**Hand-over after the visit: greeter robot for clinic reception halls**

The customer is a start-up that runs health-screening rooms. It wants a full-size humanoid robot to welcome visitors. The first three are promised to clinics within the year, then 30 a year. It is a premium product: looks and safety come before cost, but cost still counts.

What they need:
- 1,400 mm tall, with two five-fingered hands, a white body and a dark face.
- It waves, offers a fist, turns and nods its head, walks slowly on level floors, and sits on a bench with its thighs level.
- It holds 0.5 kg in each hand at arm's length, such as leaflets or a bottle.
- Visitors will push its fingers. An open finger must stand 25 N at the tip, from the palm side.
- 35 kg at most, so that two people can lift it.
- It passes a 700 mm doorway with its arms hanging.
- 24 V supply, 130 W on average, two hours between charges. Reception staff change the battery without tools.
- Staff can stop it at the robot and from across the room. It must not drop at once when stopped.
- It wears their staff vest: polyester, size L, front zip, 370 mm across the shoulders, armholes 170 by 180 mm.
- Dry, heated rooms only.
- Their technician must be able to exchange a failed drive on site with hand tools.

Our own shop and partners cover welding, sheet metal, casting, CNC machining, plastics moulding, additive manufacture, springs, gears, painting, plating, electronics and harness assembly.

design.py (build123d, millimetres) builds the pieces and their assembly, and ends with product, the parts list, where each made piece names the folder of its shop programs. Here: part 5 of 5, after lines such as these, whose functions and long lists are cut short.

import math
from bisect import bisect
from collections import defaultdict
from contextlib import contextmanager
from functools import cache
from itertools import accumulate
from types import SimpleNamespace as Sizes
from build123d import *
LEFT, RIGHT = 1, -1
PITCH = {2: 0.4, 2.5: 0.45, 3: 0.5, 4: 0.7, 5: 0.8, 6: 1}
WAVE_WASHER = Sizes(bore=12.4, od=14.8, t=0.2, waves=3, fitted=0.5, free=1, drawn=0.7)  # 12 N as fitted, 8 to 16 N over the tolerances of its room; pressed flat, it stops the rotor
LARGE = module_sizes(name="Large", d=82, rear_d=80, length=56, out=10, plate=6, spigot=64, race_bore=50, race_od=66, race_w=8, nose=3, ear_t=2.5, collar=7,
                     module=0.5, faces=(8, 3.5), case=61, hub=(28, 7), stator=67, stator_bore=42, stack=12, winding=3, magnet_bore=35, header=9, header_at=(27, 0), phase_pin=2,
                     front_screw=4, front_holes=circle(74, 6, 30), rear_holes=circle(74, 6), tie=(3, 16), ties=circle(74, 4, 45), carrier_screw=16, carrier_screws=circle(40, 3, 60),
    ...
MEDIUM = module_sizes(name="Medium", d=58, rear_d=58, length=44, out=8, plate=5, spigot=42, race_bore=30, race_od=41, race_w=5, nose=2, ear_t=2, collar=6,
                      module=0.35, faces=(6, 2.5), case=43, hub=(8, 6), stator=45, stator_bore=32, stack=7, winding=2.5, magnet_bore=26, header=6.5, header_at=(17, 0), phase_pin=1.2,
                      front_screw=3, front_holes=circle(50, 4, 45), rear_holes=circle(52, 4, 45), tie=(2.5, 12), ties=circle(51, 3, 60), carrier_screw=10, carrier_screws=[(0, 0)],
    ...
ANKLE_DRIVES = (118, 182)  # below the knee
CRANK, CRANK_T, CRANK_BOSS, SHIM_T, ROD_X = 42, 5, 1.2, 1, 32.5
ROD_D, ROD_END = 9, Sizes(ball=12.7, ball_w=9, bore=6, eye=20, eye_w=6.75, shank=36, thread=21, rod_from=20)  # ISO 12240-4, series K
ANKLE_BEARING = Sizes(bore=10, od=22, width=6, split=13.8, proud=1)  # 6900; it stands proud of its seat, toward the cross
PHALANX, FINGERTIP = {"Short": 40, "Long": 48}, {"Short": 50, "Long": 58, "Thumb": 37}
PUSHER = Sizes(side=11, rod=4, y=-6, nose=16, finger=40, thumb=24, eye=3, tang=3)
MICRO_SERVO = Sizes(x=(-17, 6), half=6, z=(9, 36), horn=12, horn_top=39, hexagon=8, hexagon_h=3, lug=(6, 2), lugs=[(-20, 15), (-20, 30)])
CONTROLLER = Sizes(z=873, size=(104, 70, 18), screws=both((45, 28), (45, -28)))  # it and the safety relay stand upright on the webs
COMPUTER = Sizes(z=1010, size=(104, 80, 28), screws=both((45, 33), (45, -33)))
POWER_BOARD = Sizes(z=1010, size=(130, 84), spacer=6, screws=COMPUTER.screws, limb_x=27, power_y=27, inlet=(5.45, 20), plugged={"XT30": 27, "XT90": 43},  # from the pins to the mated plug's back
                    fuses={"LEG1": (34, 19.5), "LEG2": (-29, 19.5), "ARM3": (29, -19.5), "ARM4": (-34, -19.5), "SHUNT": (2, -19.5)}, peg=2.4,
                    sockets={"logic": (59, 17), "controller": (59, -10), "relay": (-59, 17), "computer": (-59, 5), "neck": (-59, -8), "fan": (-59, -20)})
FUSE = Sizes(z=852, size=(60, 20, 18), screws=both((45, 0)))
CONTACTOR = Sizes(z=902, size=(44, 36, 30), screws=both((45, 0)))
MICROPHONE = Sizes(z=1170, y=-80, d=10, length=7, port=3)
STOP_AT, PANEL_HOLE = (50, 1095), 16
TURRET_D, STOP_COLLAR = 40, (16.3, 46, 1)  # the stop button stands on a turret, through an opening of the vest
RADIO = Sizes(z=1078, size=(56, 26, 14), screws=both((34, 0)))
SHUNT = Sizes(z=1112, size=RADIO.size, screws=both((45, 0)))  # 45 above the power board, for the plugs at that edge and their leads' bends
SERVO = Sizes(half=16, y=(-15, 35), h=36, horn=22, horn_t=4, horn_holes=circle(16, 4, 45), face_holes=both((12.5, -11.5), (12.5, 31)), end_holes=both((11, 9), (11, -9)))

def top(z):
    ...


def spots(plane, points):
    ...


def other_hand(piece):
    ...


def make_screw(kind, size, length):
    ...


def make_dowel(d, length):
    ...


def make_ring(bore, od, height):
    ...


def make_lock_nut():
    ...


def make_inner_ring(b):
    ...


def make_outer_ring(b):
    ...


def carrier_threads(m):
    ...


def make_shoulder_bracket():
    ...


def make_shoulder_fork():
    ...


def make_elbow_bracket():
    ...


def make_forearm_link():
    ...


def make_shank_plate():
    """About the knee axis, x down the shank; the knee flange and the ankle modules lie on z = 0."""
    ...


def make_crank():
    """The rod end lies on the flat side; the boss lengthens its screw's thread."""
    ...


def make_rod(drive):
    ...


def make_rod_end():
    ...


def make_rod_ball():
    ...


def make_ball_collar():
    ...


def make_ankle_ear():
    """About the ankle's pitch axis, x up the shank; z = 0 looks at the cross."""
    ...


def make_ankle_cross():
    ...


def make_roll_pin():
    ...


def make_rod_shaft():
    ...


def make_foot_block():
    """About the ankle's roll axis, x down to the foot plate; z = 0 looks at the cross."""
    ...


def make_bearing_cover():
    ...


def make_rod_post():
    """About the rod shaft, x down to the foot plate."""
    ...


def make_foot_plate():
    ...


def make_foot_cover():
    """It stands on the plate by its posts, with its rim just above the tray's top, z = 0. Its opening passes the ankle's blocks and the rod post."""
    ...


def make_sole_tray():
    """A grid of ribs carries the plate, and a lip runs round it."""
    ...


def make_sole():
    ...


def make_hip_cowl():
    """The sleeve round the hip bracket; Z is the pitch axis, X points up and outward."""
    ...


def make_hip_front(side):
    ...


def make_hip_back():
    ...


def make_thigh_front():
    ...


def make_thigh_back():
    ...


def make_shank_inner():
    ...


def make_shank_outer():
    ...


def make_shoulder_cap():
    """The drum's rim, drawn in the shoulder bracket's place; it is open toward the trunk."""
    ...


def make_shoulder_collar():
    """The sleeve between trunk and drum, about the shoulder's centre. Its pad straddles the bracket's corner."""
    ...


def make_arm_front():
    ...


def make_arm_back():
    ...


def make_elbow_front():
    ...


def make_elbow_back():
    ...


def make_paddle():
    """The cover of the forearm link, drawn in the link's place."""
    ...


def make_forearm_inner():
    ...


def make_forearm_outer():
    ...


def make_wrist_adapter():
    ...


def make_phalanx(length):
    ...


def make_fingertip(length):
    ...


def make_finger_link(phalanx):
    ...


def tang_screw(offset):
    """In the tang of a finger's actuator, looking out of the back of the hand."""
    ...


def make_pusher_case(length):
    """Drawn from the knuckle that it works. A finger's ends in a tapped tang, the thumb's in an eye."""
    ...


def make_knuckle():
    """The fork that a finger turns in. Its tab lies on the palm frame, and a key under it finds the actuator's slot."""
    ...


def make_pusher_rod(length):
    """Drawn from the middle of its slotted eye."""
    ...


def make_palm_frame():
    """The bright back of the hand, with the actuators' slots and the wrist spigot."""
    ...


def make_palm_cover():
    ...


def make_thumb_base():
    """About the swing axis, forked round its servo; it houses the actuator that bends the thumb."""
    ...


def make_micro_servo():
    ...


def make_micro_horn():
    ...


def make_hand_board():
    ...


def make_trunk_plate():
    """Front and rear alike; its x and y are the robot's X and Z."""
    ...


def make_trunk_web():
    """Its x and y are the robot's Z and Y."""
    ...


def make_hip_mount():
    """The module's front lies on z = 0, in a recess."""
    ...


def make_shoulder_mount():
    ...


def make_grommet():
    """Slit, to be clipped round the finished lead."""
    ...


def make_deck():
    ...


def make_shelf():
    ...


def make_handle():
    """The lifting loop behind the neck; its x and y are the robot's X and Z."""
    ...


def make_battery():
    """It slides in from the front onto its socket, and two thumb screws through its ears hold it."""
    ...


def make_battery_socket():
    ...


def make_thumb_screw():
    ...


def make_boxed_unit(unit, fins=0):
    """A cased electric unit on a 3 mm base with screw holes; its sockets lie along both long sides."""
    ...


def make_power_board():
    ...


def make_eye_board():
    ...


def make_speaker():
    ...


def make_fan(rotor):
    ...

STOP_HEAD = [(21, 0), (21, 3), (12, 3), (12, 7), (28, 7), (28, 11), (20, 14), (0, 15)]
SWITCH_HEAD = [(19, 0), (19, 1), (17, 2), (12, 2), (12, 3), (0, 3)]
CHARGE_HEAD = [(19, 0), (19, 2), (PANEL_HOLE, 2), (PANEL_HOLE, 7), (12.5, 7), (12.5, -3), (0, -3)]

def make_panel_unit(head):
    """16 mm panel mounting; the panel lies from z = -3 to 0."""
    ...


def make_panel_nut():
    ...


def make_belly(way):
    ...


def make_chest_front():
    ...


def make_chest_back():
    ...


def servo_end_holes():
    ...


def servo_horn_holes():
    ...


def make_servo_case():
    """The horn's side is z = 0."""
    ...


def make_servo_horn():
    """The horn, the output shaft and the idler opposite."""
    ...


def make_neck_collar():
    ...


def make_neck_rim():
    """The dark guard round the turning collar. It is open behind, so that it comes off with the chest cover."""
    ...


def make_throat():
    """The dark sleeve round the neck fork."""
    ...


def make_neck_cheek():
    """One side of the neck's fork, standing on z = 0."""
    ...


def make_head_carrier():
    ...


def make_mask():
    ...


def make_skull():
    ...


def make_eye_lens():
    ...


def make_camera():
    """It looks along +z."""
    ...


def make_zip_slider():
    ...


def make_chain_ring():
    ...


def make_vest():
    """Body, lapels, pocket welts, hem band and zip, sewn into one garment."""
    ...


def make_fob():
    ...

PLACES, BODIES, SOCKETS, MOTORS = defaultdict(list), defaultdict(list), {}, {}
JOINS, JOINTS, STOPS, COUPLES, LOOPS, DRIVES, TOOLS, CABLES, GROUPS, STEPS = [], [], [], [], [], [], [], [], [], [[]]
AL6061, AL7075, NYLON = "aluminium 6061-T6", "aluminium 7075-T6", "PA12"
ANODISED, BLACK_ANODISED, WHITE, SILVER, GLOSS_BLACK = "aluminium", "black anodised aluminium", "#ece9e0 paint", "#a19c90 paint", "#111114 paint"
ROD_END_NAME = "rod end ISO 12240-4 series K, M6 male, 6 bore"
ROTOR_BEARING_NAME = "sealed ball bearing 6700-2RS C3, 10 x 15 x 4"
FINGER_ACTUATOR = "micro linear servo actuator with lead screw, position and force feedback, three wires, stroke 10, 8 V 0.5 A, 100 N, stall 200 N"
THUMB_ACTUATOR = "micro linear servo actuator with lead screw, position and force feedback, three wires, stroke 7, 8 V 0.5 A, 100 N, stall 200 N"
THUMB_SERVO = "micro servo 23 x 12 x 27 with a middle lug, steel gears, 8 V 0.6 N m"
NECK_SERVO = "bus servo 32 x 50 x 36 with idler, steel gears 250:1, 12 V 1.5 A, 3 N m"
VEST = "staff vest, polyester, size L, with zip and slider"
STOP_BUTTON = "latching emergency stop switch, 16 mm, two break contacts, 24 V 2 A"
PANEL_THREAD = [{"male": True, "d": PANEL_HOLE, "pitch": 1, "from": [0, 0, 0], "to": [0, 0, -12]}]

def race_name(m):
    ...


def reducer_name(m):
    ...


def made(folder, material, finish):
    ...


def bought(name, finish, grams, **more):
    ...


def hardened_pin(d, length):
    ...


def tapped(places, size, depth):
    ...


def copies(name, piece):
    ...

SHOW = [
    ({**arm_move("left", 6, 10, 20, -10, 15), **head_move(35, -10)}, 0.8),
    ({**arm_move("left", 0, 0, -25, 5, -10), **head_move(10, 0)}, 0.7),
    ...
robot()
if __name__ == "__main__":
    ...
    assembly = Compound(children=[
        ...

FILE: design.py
        *copies("Foot block", make_foot_block()),  # Foot block
        *copies("Rod post", make_rod_post()),  # Rod post
        *copies("Shoulder bracket", make_shoulder_bracket()),  # Shoulder bracket
        *copies("Shoulder fork", make_shoulder_fork()),  # Shoulder fork
        *copies("Elbow bracket", make_elbow_bracket()),  # Elbow bracket
        *copies("Forearm link", make_forearm_link()),  # Forearm link
        *copies("Trunk plate", make_trunk_plate()),  # Trunk plate
        *copies("Trunk web", make_trunk_web()),  # Trunk web
        *copies("Hip mount", make_hip_mount()),  # Hip mount
        *copies("Shoulder mount", make_shoulder_mount()),  # Shoulder mount
        *copies("Deck", make_deck()),  # Deck
        *copies("Shelf", make_shelf()),  # Shelf
        *copies("Handle", make_handle()),  # Handle
        *copies("Bearing cover", make_bearing_cover()),  # Bearing cover
        *copies("Shank plate", make_shank_plate()),  # Shank plate
        *copies("Crank", make_crank()),  # Crank
        *copies("Ankle ear", make_ankle_ear()),  # Ankle ear
        *copies("Foot plate", make_foot_plate()),  # Foot plate
        *copies("Wrist adapter", make_wrist_adapter()),  # Wrist adapter
        *copies("Long rod", make_rod(ANKLE_DRIVES[0])),  # Long rod
        *copies("Short rod", make_rod(ANKLE_DRIVES[1])),  # Short rod
        *copies("Ankle cross", make_ankle_cross()),  # Ankle cross
        *copies("Roll pin", make_roll_pin()),  # Roll pin
        *copies("Rod shaft", make_rod_shaft()),  # Rod shaft
        *copies("Rod end", make_rod_end()),  # Rod end
        *copies("Rod end ball", make_rod_ball()),  # Rod end ball
        *copies("Shim", make_ring(6.1, 12, SHIM_T)),  # Shim
        *copies("Ball collar", make_ball_collar()),  # Ball collar
        *copies("Lock nut", make_lock_nut()),  # Lock nut
        *copies("Ankle bearing inner ring", make_inner_ring(ANKLE_BEARING)),  # Ankle bearing inner ring
        *copies("Ankle bearing outer ring", make_outer_ring(ANKLE_BEARING)),  # Ankle bearing outer ring
        *copies("Foot cover", make_foot_cover()),  # Foot cover
        *copies("Sole tray", make_sole_tray()),  # Sole tray
        *copies("Sole", make_sole()),  # Sole
        *copies("Left hip cowl", make_hip_cowl()),  # Left hip cowl
        *copies("Right hip cowl", other_hand(make_hip_cowl())),  # Right hip cowl
        *copies("Left hip front", make_hip_front(LEFT)),  # Left hip front
        *copies("Right hip front", other_hand(make_hip_front(RIGHT))),  # Right hip front
        *copies("Left hip back", make_hip_back()),  # Left hip back
        *copies("Right hip back", other_hand(make_hip_back())),  # Right hip back
        *copies("Left thigh front", make_thigh_front()),  # Left thigh front
        *copies("Right thigh front", other_hand(make_thigh_front())),  # Right thigh front
        *copies("Left thigh back", make_thigh_back()),  # Left thigh back
        *copies("Right thigh back", other_hand(make_thigh_back())),  # Right thigh back
        *copies("Left shank inner", make_shank_inner()),  # Left shank inner
        *copies("Right shank inner", other_hand(make_shank_inner())),  # Right shank inner
        *copies("Left shank outer", make_shank_outer()),  # Left shank outer
        *copies("Right shank outer", other_hand(make_shank_outer())),  # Right shank outer
        *copies("Left elbow front", make_elbow_front()),  # Left elbow front
        *copies("Right elbow front", other_hand(make_elbow_front())),  # Right elbow front
        *copies("Left elbow back", make_elbow_back()),  # Left elbow back
        *copies("Right elbow back", other_hand(make_elbow_back())),  # Right elbow back
        *copies("Left forearm inner", make_forearm_inner()),  # Left forearm inner
        *copies("Right forearm inner", other_hand(make_forearm_inner())),  # Right forearm inner
        *copies("Left forearm outer", make_forearm_outer()),  # Left forearm outer
        *copies("Right forearm outer", other_hand(make_forearm_outer())),  # Right forearm outer
        *copies("Left palm frame", make_palm_frame()),  # Left palm frame
        *copies("Right palm frame", other_hand(make_palm_frame())),  # Right palm frame
        *copies("Left palm cover", make_palm_cover()),  # Left palm cover
        *copies("Right palm cover", other_hand(make_palm_cover())),  # Right palm cover
        *copies("Left eye lens", make_eye_lens()),  # Left eye lens
        *copies("Right eye lens", other_hand(make_eye_lens())),  # Right eye lens
        *copies("Left shoulder collar", make_shoulder_collar()),  # Left shoulder collar
        *copies("Right shoulder collar", other_hand(make_shoulder_collar())),  # Right shoulder collar
        *copies("Shoulder cap", make_shoulder_cap()),  # Shoulder cap
        *copies("Arm front", make_arm_front()),  # Arm front
        *copies("Arm back", make_arm_back()),  # Arm back
        *copies("Paddle", make_paddle()),  # Paddle
        *copies("Neck collar", make_neck_collar()),  # Neck collar
        *copies("Belly cover", make_belly(-1)),  # Belly cover
        *copies("Loin cover", make_belly(1)),  # Loin cover

        *copies("Chest cover", make_chest_front()),  # Chest cover
        *copies("Back cover", make_chest_back()),  # Back cover
        *copies("Short phalanx", make_phalanx(PHALANX["Short"])),  # Short phalanx
        *copies("Short coupling link", make_finger_link(PHALANX["Short"])),  # Short coupling link
        *copies("Long phalanx", make_phalanx(PHALANX["Long"])),  # Long phalanx
        *copies("Long coupling link", make_finger_link(PHALANX["Long"])),  # Long coupling link
        *copies("Short fingertip", make_fingertip(FINGERTIP["Short"])),  # Short fingertip
        *copies("Long fingertip", make_fingertip(FINGERTIP["Long"])),  # Long fingertip
        *copies("Thumb fingertip", make_fingertip(FINGERTIP["Thumb"])),  # Thumb fingertip
        *copies("Knuckle", make_knuckle()),  # Knuckle
        *copies("Thumb base", make_thumb_base()),  # Thumb base
        *copies("Finger actuator case", make_pusher_case(PUSHER.finger)),  # Finger actuator case
        *copies("Finger actuator rod", make_pusher_rod(PUSHER.finger)),  # Finger actuator rod
        *copies("Thumb actuator case", make_pusher_case(PUSHER.thumb)),  # Thumb actuator case
        *copies("Thumb actuator rod", make_pusher_rod(PUSHER.thumb)),  # Thumb actuator rod
        *copies("Thumb servo case", make_micro_servo()),  # Thumb servo case
        *copies("Thumb servo horn", make_micro_horn()),  # Thumb servo horn
        *copies("Hand board", make_hand_board()),  # Hand board
        *copies("Battery", make_battery()),  # Battery
        *copies("Battery socket", make_battery_socket()),  # Battery socket
        *copies("Thumb screw", make_thumb_screw()),  # Thumb screw
        *copies("Motion controller", make_boxed_unit(CONTROLLER)),  # Motion controller
        *copies("Safety relay", make_boxed_unit(CONTROLLER)),  # Safety relay
        *copies("Speech computer", make_boxed_unit(COMPUTER, 9)),  # Speech computer
        *copies("Radio stop", make_boxed_unit(RADIO)),  # Radio stop
        *copies("Shunt regulator", make_boxed_unit(SHUNT, 5)),  # Shunt regulator
        *copies("Contactor", make_boxed_unit(CONTACTOR)),  # Contactor
        *copies("Fuse", make_boxed_unit(FUSE)),  # Fuse
        *copies("Grommet", make_grommet()),  # Grommet
        *copies("Spacer", make_ring(3.2, 6, POWER_BOARD.spacer)),  # Spacer
        *copies("Power board", make_power_board()),  # Power board
        *copies("Eye board", make_eye_board()),  # Eye board
        *copies("Speaker", make_speaker()),  # Speaker
        *copies("Microphone", make_ring(0, MICROPHONE.d, MICROPHONE.length)),  # Microphone
        *copies("Fan frame", make_fan(False)),  # Fan frame
        *copies("Fan rotor", make_fan(True)),  # Fan rotor
        *copies("Stop button", make_panel_unit(STOP_HEAD)),  # Stop button
        *copies("Stop collar", make_ring(*STOP_COLLAR)),  # Stop collar
        *copies("Main switch", make_panel_unit(SWITCH_HEAD)),  # Main switch
        *copies("Charging socket", make_panel_unit(CHARGE_HEAD)),  # Charging socket
        *copies("Panel nut", make_panel_nut()),  # Panel nut
        *copies("Neck servo case", make_servo_case()),  # Neck servo case
        *copies("Neck servo horn", make_servo_horn()),  # Neck servo horn
        *copies("Neck cheek", make_neck_cheek()),  # Neck cheek
        *copies("Neck rim", make_neck_rim()),  # Neck rim
        *copies("Throat", make_throat()),  # Throat
        *copies("Head carrier", make_head_carrier()),  # Head carrier
        *copies("Face mask", make_mask()),  # Face mask
        *copies("Skull", make_skull()),  # Skull
        *copies("Eye camera", make_camera()),  # Eye camera
        *copies("Vest", make_vest()),  # Vest
        *copies("Zip slider", make_zip_slider()),  # Zip slider
        *copies("Chain ring", make_chain_ring()),  # Chain ring
        *copies("Key fob", make_fob()),  # Key fob
        *copies("Dowel 3x10", make_dowel(3, 10)),  # Dowel 3x10
        *copies("Dowel 4x10", make_dowel(4, 10)),  # Dowel 4x10
        *copies("Dowel 4x12", make_dowel(4, 12)),  # Dowel 4x12
        *copies("Pin 2x8", make_dowel(2, 8)),  # Pin 2x8
        *copies("Pin 2x12", make_dowel(2, 12)),  # Pin 2x12
        *copies("Pin 2x20", make_dowel(2, 20)),  # Pin 2x20
        *copies("Pin 3x8", make_dowel(3, 8)),  # Pin 3x8
        *copies("Pin 3x14", make_dowel(3, 14)),  # Pin 3x14
        *copies("Pin 3x20", make_dowel(3, 20)),  # Pin 3x20
        *copies("Screw ISO4026 M4x12", make_screw("ISO4026", 4, 12)),  # Screw ISO4026 M4x12
        *copies("Screw ISO4762 M2x6", make_screw("ISO4762", 2, 6)),  # Screw ISO4762 M2x6
        *copies("Screw ISO4762 M2x8", make_screw("ISO4762", 2, 8)),  # Screw ISO4762 M2x8
        *copies("Screw ISO4762 M2.5x8", make_screw("ISO4762", 2.5, 8)),  # Screw ISO4762 M2.5x8
        *copies("Screw ISO4762 M2.5x10", make_screw("ISO4762", 2.5, 10)),  # Screw ISO4762 M2.5x10
        *copies("Screw ISO4762 M2.5x12", make_screw("ISO4762", 2.5, 12)),  # Screw ISO4762 M2.5x12
        *copies("Screw ISO4762 M3x12", make_screw("ISO4762", 3, 12)),  # Screw ISO4762 M3x12
        *copies("Screw ISO4762 M3x16", make_screw("ISO4762", 3, 16)),  # Screw ISO4762 M3x16
        *copies("Screw ISO4762 M3x22", make_screw("ISO4762", 3, 22)),  # Screw ISO4762 M3x22
        *copies("Screw ISO4762 M4x10", make_screw("ISO4762", 4, 10)),  # Screw ISO4762 M4x10
        *copies("Screw ISO4762 M4x12", make_screw("ISO4762", 4, 12)),  # Screw ISO4762 M4x12
        *copies("Screw ISO4762 M4x16", make_screw("ISO4762", 4, 16)),  # Screw ISO4762 M4x16
        *copies("Screw ISO4762 M5x12", make_screw("ISO4762", 5, 12)),  # Screw ISO4762 M5x12
        *copies("Screw ISO4762 M5x14", make_screw("ISO4762", 5, 14)),  # Screw ISO4762 M5x14
        *copies("Screw ISO4762 M5x16", make_screw("ISO4762", 5, 16)),  # Screw ISO4762 M5x16
        *copies("Screw ISO7380 M3x5", make_screw("ISO7380", 3, 5)),  # Screw ISO7380 M3x5
        *copies("Screw ISO7380 M3x6", make_screw("ISO7380", 3, 6)),  # Screw ISO7380 M3x6
        *copies("Screw ISO7380 M3x8", make_screw("ISO7380", 3, 8)),  # Screw ISO7380 M3x8
        *copies("Screw ISO7380 M3x10", make_screw("ISO7380", 3, 10)),  # Screw ISO7380 M3x10
        *copies("Screw ISO7380 M3x12", make_screw("ISO7380", 3, 12)),  # Screw ISO7380 M3x12
        *copies("Screw ISO7380 M4x10", make_screw("ISO7380", 4, 10)),  # Screw ISO7380 M4x10
        *copies("Screw ISO7380 M4x12", make_screw("ISO7380", 4, 12)),  # Screw ISO7380 M4x12
        *copies("Screw ISO7380 M4x14", make_screw("ISO7380", 4, 14)),  # Screw ISO7380 M4x14
        *copies("Screw ISO7380 M4x20", make_screw("ISO7380", 4, 20)),  # Screw ISO7380 M4x20
        *copies("Screw ISO7380 M6x16", make_screw("ISO7380", 6, 16)),  # Screw ISO7380 M6x16
        *copies("Screw ISO10642 M4x12", make_screw("ISO10642", 4, 12)),  # Screw ISO10642 M4x12
        *copies("Screw ISO10642 M5x16", make_screw("ISO10642", 5, 16)),  # Screw ISO10642 M5x16
        *copies("Screw TAPPING 2.2x6.5", make_screw("TAPPING", 2.2, 6.5)),  # Screw TAPPING 2.2x6.5
        *copies("Screw TAPPING 2.2x9.5", make_screw("TAPPING", 2.2, 9.5)),  # Screw TAPPING 2.2x9.5
        *copies("Screw TAPPING 2.5x20", make_screw("TAPPING", 2.5, 20)),  # Screw TAPPING 2.5x20
        *copies("Screw TAPPING 2.9x9.5", make_screw("TAPPING", 2.9, 9.5)),  # Screw TAPPING 2.9x9.5
        *copies("Screw TAPPING 2.9x13", make_screw("TAPPING", 2.9, 13)),  # Screw TAPPING 2.9x13
        *copies("Screw TAPPING 2.9x16", make_screw("TAPPING", 2.9, 16)),  # Screw TAPPING 2.9x16
    ])

    pieces = {
        "Large bearing housing": made("large_bearing_housing", AL6061, BLACK_ANODISED),
        "Large motor housing": made("large_motor_housing", AL6061, BLACK_ANODISED),
        "Large flange": made("large_flange", AL7075, ANODISED),
        "Large rotor shaft": made("large_rotor_shaft", AL7075, "aluminium"),
        "Large cap": made("large_cap", AL6061, BLACK_ANODISED),
        "Large bearing inner ring": bought(race_name(LARGE), "steel", LARGE.grams.race),
        "Large bearing outer ring": bought(race_name(LARGE), "steel", LARGE.grams.race),
        "Large reducer case": bought(reducer_name(LARGE), "steel", LARGE.grams.case),
        "Large reducer carrier": bought(reducer_name(LARGE), "steel", LARGE.grams.carrier, threads=tapped(carrier_threads(LARGE), 4, 7)),
        "Large reducer stage": bought(reducer_name(LARGE), "steel", LARGE.grams.stage),
        "Large reducer sun": bought(reducer_name(LARGE), "steel", LARGE.grams.sun),
        "Large stator": bought(LARGE.motor, "copper", LARGE.grams.stator),
        "Large rotor": bought(LARGE.motor, "steel", LARGE.grams.ring),
        "Large driver": bought(LARGE.driver, "green plastic", LARGE.grams.driver),
        "Medium bearing housing": made("medium_bearing_housing", AL6061, BLACK_ANODISED),
        "Medium motor housing": made("medium_motor_housing", AL6061, BLACK_ANODISED),
        "Medium flange": made("medium_flange", AL7075, ANODISED),
        "Medium rotor shaft": made("medium_rotor_shaft", AL7075, "aluminium"),
        "Medium cap": made("medium_cap", AL6061, BLACK_ANODISED),
        "Medium bearing inner ring": bought(race_name(MEDIUM), "steel", MEDIUM.grams.race),
        "Medium bearing outer ring": bought(race_name(MEDIUM), "steel", MEDIUM.grams.race),
        "Medium reducer case": bought(reducer_name(MEDIUM), "steel", MEDIUM.grams.case),
        "Medium reducer carrier": bought(reducer_name(MEDIUM), "steel", MEDIUM.grams.carrier, threads=tapped(carrier_threads(MEDIUM), 4, 7)),
        "Medium reducer stage": bought(reducer_name(MEDIUM), "steel", MEDIUM.grams.stage),
        "Medium reducer sun": bought(reducer_name(MEDIUM), "steel", MEDIUM.grams.sun),
        "Medium stator": bought(MEDIUM.motor, "copper", MEDIUM.grams.stator),
        "Medium rotor": bought(MEDIUM.motor, "steel", MEDIUM.grams.ring),
        "Medium driver": bought(MEDIUM.driver, "green plastic", MEDIUM.grams.driver),
        "Rotor bearing inner ring": bought(ROTOR_BEARING_NAME, "steel", 0.6),
        "Rotor bearing outer ring": bought(ROTOR_BEARING_NAME, "steel", 0.8),
        "Encoder target": bought("inductive encoder target 18 x 8, on a hub", "aluminium", 0.6),
        "Output magnet": bought("diametral disc magnet 3 x 1", "steel", 0.05),
        "Wave washer": bought("wave washer {0.bore} x {0.od} x {0.t}, spring steel, three waves, free height {0.free}".format(WAVE_WASHER), "steel", 0.08, flexible=True),
        "Bus plug": bought("keyed plug XT30 2+2, straight, with strain relief, power and CAN, 15 A, 30 A peak", "yellow plastic", 2),
        "Angled bus plug": bought("keyed plug XT30 2+2, angled, with moulded strain relief, power and CAN, 15 A, 30 A peak", "yellow plastic", 2.5),
        "Hip bracket": made("hip_bracket", AL6061, BLACK_ANODISED),
        "Hip fork": made("hip_fork", AL6061, BLACK_ANODISED),
        "Thigh disc": made("thigh_disc", AL6061, BLACK_ANODISED),
        "Knee plate": made("knee_plate", AL6061, BLACK_ANODISED),
        "Ankle block": made("ankle_block", AL6061, BLACK_ANODISED),
        "Foot block": made("foot_block", AL6061, BLACK_ANODISED),
        "Rod post": made("rod_post", AL6061, BLACK_ANODISED),
        "Shoulder bracket": made("shoulder_bracket", AL6061, BLACK_ANODISED),
        "Shoulder fork": made("shoulder_fork", AL6061, BLACK_ANODISED),
        "Elbow bracket": made("elbow_bracket", AL6061, BLACK_ANODISED),
        "Forearm link": made("forearm_link", AL6061, BLACK_ANODISED),
        "Trunk plate": made("trunk_plate", AL6061, BLACK_ANODISED),
        "Trunk web": made("trunk_web", AL6061, BLACK_ANODISED),
        "Hip mount": made("hip_mount", AL6061, BLACK_ANODISED),
        "Shoulder mount": made("shoulder_mount", AL6061, BLACK_ANODISED),
        "Deck": made("deck", AL6061, BLACK_ANODISED),
        "Shelf": made("shelf", AL6061, BLACK_ANODISED),
        "Handle": made("handle", "aluminium 5052-H32", BLACK_ANODISED),
        "Bearing cover": made("bearing_cover", AL6061, BLACK_ANODISED),
        "Shank plate": made("shank_plate", AL7075, BLACK_ANODISED),
        "Crank": made("crank", AL7075, BLACK_ANODISED),
        "Ankle ear": made("ankle_ear", AL7075, BLACK_ANODISED),
        "Foot plate": made("foot_plate", AL7075, BLACK_ANODISED),
        "Wrist adapter": made("wrist_adapter", AL6061, ANODISED),
        "Long rod": made("long_rod", AL7075, BLACK_ANODISED),
        "Short rod": made("short_rod", AL7075, BLACK_ANODISED),
        "Ankle cross": made("ankle_cross", "alloy steel 42CrMo4", "blackened steel"),
        "Roll pin": made("roll_pin", "alloy steel 42CrMo4", "blackened steel"),
        "Rod shaft": made("rod_shaft", "alloy steel 42CrMo4", "blackened steel"),
        "Rod end": bought(ROD_END_NAME, "steel", 14, threads=[{"male": True, "d": 6, "pitch": 1, "from": [ROD_END.shank - ROD_END.thread, 0, 0], "to": [ROD_END.shank, 0, 0]}]),
        "Rod end ball": bought(ROD_END_NAME, "steel", 6),
        "Shim": bought("shim washer DIN 988 6 x 12 x 1", "steel", 0.7),
        "Ball collar": made("ball_collar", "alloy steel 42CrMo4", "blackened steel"),
        "Lock nut": {"bought": "ISO4035 M6"},
        "Ankle bearing inner ring": {"bought": "BEARING 6900"},
        "Ankle bearing outer ring": {"bought": "BEARING 6900"},
        "Foot cover": made("foot_cover", NYLON, "black plastic"),
        "Sole tray": made("sole_tray", NYLON, "black plastic"),
        "Sole": made("sole", "rubber NR", "black rubber"),
        "Left hip cowl": made("left_hip_cowl", NYLON, WHITE),
        "Right hip cowl": made("right_hip_cowl", NYLON, WHITE),
        "Left hip front": made("left_hip_front", NYLON, WHITE),
        "Right hip front": made("right_hip_front", NYLON, WHITE),
        "Left hip back": made("left_hip_back", NYLON, WHITE),
        "Right hip back": made("right_hip_back", NYLON, WHITE),
        "Left thigh front": made("left_thigh_front", NYLON, WHITE),
        "Right thigh front": made("right_thigh_front", NYLON, WHITE),
        "Left thigh back": made("left_thigh_back", NYLON, WHITE),
        "Right thigh back": made("right_thigh_back", NYLON, WHITE),
        "Left shank inner": made("left_shank_inner", NYLON, WHITE),
        "Right shank inner": made("right_shank_inner", NYLON, WHITE),
        "Left shank outer": made("left_shank_outer", NYLON, WHITE),
        "Right shank outer": made("right_shank_outer", NYLON, WHITE),
        "Left elbow front": made("left_elbow_front", NYLON, WHITE),
        "Right elbow front": made("right_elbow_front", NYLON, WHITE),
        "Left elbow back": made("left_elbow_back", NYLON, WHITE),
        "Right elbow back": made("right_elbow_back", NYLON, WHITE),
        "Left forearm inner": made("left_forearm_inner", NYLON, WHITE),
        "Right forearm inner": made("right_forearm_inner", NYLON, WHITE),
        "Left forearm outer": made("left_forearm_outer", NYLON, WHITE),
        "Right forearm outer": made("right_forearm_outer", NYLON, WHITE),
        "Left palm frame": made("left_palm_frame", NYLON, SILVER),
        "Right palm frame": made("right_palm_frame", NYLON, SILVER),
        "Left palm cover": made("left_palm_cover", NYLON, "black plastic"),
        "Right palm cover": made("right_palm_cover", NYLON, "black plastic"),
        "Left eye lens": made("left_eye_lens", "resin", "#dfe4ff plastic"),
        "Right eye lens": made("right_eye_lens", "resin", "#dfe4ff plastic"),
        "Left shoulder collar": made("left_shoulder_collar", NYLON, WHITE),
        "Right shoulder collar": made("right_shoulder_collar", NYLON, WHITE),
        "Shoulder cap": made("shoulder_cap", NYLON, WHITE),
        "Arm front": made("arm_front", NYLON, WHITE),
        "Arm back": made("arm_back", NYLON, WHITE),
        "Paddle": made("paddle", NYLON, WHITE),
        "Neck collar": made("neck_collar", NYLON, WHITE),
        "Belly cover": made("belly_cover", NYLON, WHITE),
        "Loin cover": made("loin_cover", NYLON, WHITE),
        "Chest cover": made("chest_cover", NYLON, WHITE),
        "Back cover": made("back_cover", NYLON, WHITE),
        "Short phalanx": made("short_phalanx", NYLON, SILVER),
        "Short coupling link": made("short_coupling_link", "stainless steel 304", "stainless steel"),
        "Long phalanx": made("long_phalanx", NYLON, SILVER),
        "Long coupling link": made("long_coupling_link", "stainless steel 304", "stainless steel"),
        "Short fingertip": made("short_fingertip", NYLON, "black plastic"),
        "Long fingertip": made("long_fingertip", NYLON, "black plastic"),
        "Thumb fingertip": made("thumb_fingertip", NYLON, "black plastic"),
        "Knuckle": made("knuckle", NYLON, SILVER),
        "Thumb base": made("thumb_base", NYLON, "black plastic"),
        "Finger actuator case": bought(FINGER_ACTUATOR, "dark grey plastic", 18, threads=tapped(tang_screw(PUSHER.tang / 2), 2, PUSHER.tang)),
        "Finger actuator rod": bought(FINGER_ACTUATOR, "steel", 3),
        "Thumb actuator case": bought(THUMB_ACTUATOR, "dark grey plastic", 12),
        "Thumb actuator rod": bought(THUMB_ACTUATOR, "steel", 3),
        "Thumb servo case": bought(THUMB_SERVO, "black plastic", 18),
        "Thumb servo horn": bought(THUMB_SERVO, "steel", 2, threads=tapped([Pos(0, 0, MICRO_SERVO.horn_top + MICRO_SERVO.hexagon_h)], 2, 6)),
        "Hand board": bought("six-channel servo controller, 24 V in, 8 V 3 A out, CAN", "green plastic", 6),
        "Battery": bought("slide-in lithium pack 7S 25 V 12 Ah, 60 A, 100 A for 5 s, with protection board, thermistor and fused charging contact", "black plastic", 1800),
        "Battery socket": bought("blind-mate battery socket, 60 A, 100 A for 5 s, with charging contact", "black plastic", 30),
        "Thumb screw": bought("knurled thumb screw DIN 464 M4 x 12", "steel", 8, threads=[{"male": True, "d": 4, "pitch": PITCH[4], "from": [0, 0, 0], "to": [0, 0, -12]}]),
        "Motion controller": bought("motion controller 12 V 8 W with inertial unit, four CAN ports, RS485 and two stop inputs", "aluminium", 130),
        "Safety relay": bought("two-channel safety relay 24 V with monitored reset, feedback loop, instant contacts and contacts delayed 3 s", "yellow plastic", 120),
        "Speech computer": bought("speech computer 12 V 15 W with USB, echo-cancelling microphone input and audio amplifier", "dark grey paint", 240),
        "Radio stop": bought("radio stop receiver 24 V, two safety contacts and a reset contact, which open when the link is lost", "black plastic", 25),
        "Shunt regulator": bought("shunt regulator 31 V with 2 ohm braking resistor, 15 A peak, 500 J a pulse", "aluminium", 50),
        "Contactor": bought("twin DC contactor 80 A, two poles in series with a coil and a mirror contact each, 24 V 3 W, timed precharge", "black plastic", 170),
        "Fuse": bought("fuse block 32 V with MIDI fuse 70 A and blade fuse 5 A", "black plastic", 30),
        "Grommet": bought("slit rubber cable bush 6 x 9 x 8", "black rubber", 0.4, material="rubber"),
        "Spacer": bought("nylon spacer 3.2 x 6 x 6", "white plastic", 0.2),
        "Power board": made("power_board", "FR4", "green plastic"),
        "Eye board": made("eye_board", "FR4", "black plastic"),
        "Speaker": bought("speaker 44 round with sealed back, 4 ohm 5 W", "black plastic", 45),
        "Microphone": bought("electret microphone in a rubber boot, 10 x 7", "black rubber", 1),
        "Fan frame": bought("fan motor 40 x 10, 12 V 1 W", "black plastic", 9),
        "Fan rotor": bought("fan motor 40 x 10, 12 V 1 W", "black plastic", 6),
        "Stop button": bought(STOP_BUTTON, "red plastic", 22, threads=PANEL_THREAD),
        "Stop collar": bought("yellow backing disc for a 16 mm emergency stop", "yellow plastic", 2),
        "Main switch": bought("latching push button switch, 16 mm, 36 V 5 A", "stainless steel", 14, threads=PANEL_THREAD),
        "Charging socket": bought("charging socket GX16, two poles, 29.4 V 3 A", "chrome", 12, threads=PANEL_THREAD),
        "Panel nut": bought("panel nut M16 x 1", "black plastic", 1, threads=[{"male": False, "d": PANEL_HOLE, "pitch": 1, "from": [0, 0, 0], "to": [0, 0, 3]}]),
        "Neck servo case": bought(NECK_SERVO, "black plastic", 115, threads=tapped(spots(top(0), SERVO.face_holes) + servo_end_holes(), 2.5, 5.5)),
        "Neck servo horn": bought(NECK_SERVO, "steel", 20, threads=tapped(servo_horn_holes(), 3, SERVO.horn_t)),
        "Neck cheek": made("neck_cheek", "aluminium 5052-H32", BLACK_ANODISED),
        "Neck rim": made("neck_rim", NYLON, "black plastic"),
        "Throat": made("throat", NYLON, "black plastic"),
        "Head carrier": made("head_carrier", NYLON, "black plastic"),
        "Face mask": made("face_mask", NYLON, GLOSS_BLACK),
        "Skull": made("skull", NYLON, GLOSS_BLACK),
        "Eye camera": bought("USB camera module, 7 mm barrel, 5 V 0.5 W", "black plastic", 3),
        "Vest": bought(VEST, "#eeeae0 fabric", 260, material="fabric"),
        "Zip slider": bought(VEST, "chrome", 2),
        "Chain ring": bought("jump ring 12 x 1.4", "chrome", 0.4),
        "Key fob": bought("key fob, the spare sender of the radio stop", "black plastic", 25),
        **{name: {"bought": name.removeprefix("Screw ")} for name in PLACES if name.startswith("Screw ")},
        **{name: {"bought": name.replace("Dowel", "ISO2338")} for name in PLACES if name.startswith("Dowel ")},
        **{name: hardened_pin(*map(int, name[4:].split("x"))) for name in PLACES if name.startswith("Pin ")},
    }
    product = {
        "name": "Greeter humanoid robot",
        "yearly": 30,
        "pieces": pieces,
        "bodies": BODIES,
        "joins": JOINS,
        "joints": JOINTS,
        "stops": STOPS,
        "couples": COUPLES,
        "loops": LOOPS,
        "drives": DRIVES,
        "tools": TOOLS,
        "balances": True,
        # Battery rail, 25 V (21 to 29.4): pack, blind-mate socket, 70 A fuse, twin contactor, on cores of 8 mm2; and socket, 5 A fuse, main switch, the power board's logic input.
        #   The stop circuit hangs on the logic input, so the main switch turns everything off. The charging socket has its own fused contact.
        # Motor rail, 25 V, 49 A with every limb at its limit and 79 A while both legs pulse: contactor, XT90 inlet, power board, and one chain to each limb
        #   behind an ATO fuse of its own. A leg (4 drivers of 30 A and 2 of 8 A phase current; fuse 25 A, 200 C cores of 1.5 mm2) is held to 15 A, and to
        #   30 A for half a second; an arm (5 drivers of 8 A, and the hand; fuse 15 A, 200 C cores of 1 mm2) to 8 A. No fuse carries more than 70 percent
        #   of its rating steadily, or 120 in a pulse. Every lead of a chain has four cores, supply and CAN, and a plug at each end. A stator plugs
        #   into its driver, which reads both encoders on its own board. Above 31 V the shunt regulator burns what the motors give back.
        # Hand rail, 8 V 3 A: from the hand board at the end of the arm's chain, three cores to each of five actuators and to the thumb servo.
        # Neck rail, 12 V 3 A: a fused converter on the motor rail; both servos hang on one RS485 lead.
        # Logic rail, 12 V 2 A: a second converter feeds motion controller (with the inertial unit), speech computer and fan.
        # Eye rail, 5 V 0.45 A: USB from the speech computer to the eye board's hub, and on to each camera and the lamps' dimmer. The computer also has speaker and microphone.
        # Stop circuit, 24 V 0.4 A from a third converter: stop button and radio stop open both channels of the safety relay. Its instant contacts tell the controller, which
        #   halts the arms and crouches; 3 s later its delayed contacts drop both poles of the contactor, whose mirror contacts it watches. It stays off
        #   until reset from the sender that the attendant holds (left out, like a cabinet). The joints have no brakes: without supply the drivers short
        #   their windings, so that the robot sinks slowly; switched off, it sits or hangs by its handle.
        # Most leads are drawn as one sheath round their cores, without the CAN pairs' short tails to their own sockets on the power board
        # Each lead that crosses a joint has a loop that pays out the joint's whole range, and each lead to a cover lets it stand 100 off.
        # The ties that hold the leads, and the edge trim where they pass a plate, are not drawn
        "cables": CABLES,
        "order": GROUPS + STEPS[0],
        "show": [{"move": move, "seconds": seconds} for move, seconds in SHOW],
        "spec": {"grams": 30000, "volts": 24, "watts": 130, "run_hours": 2},
    }
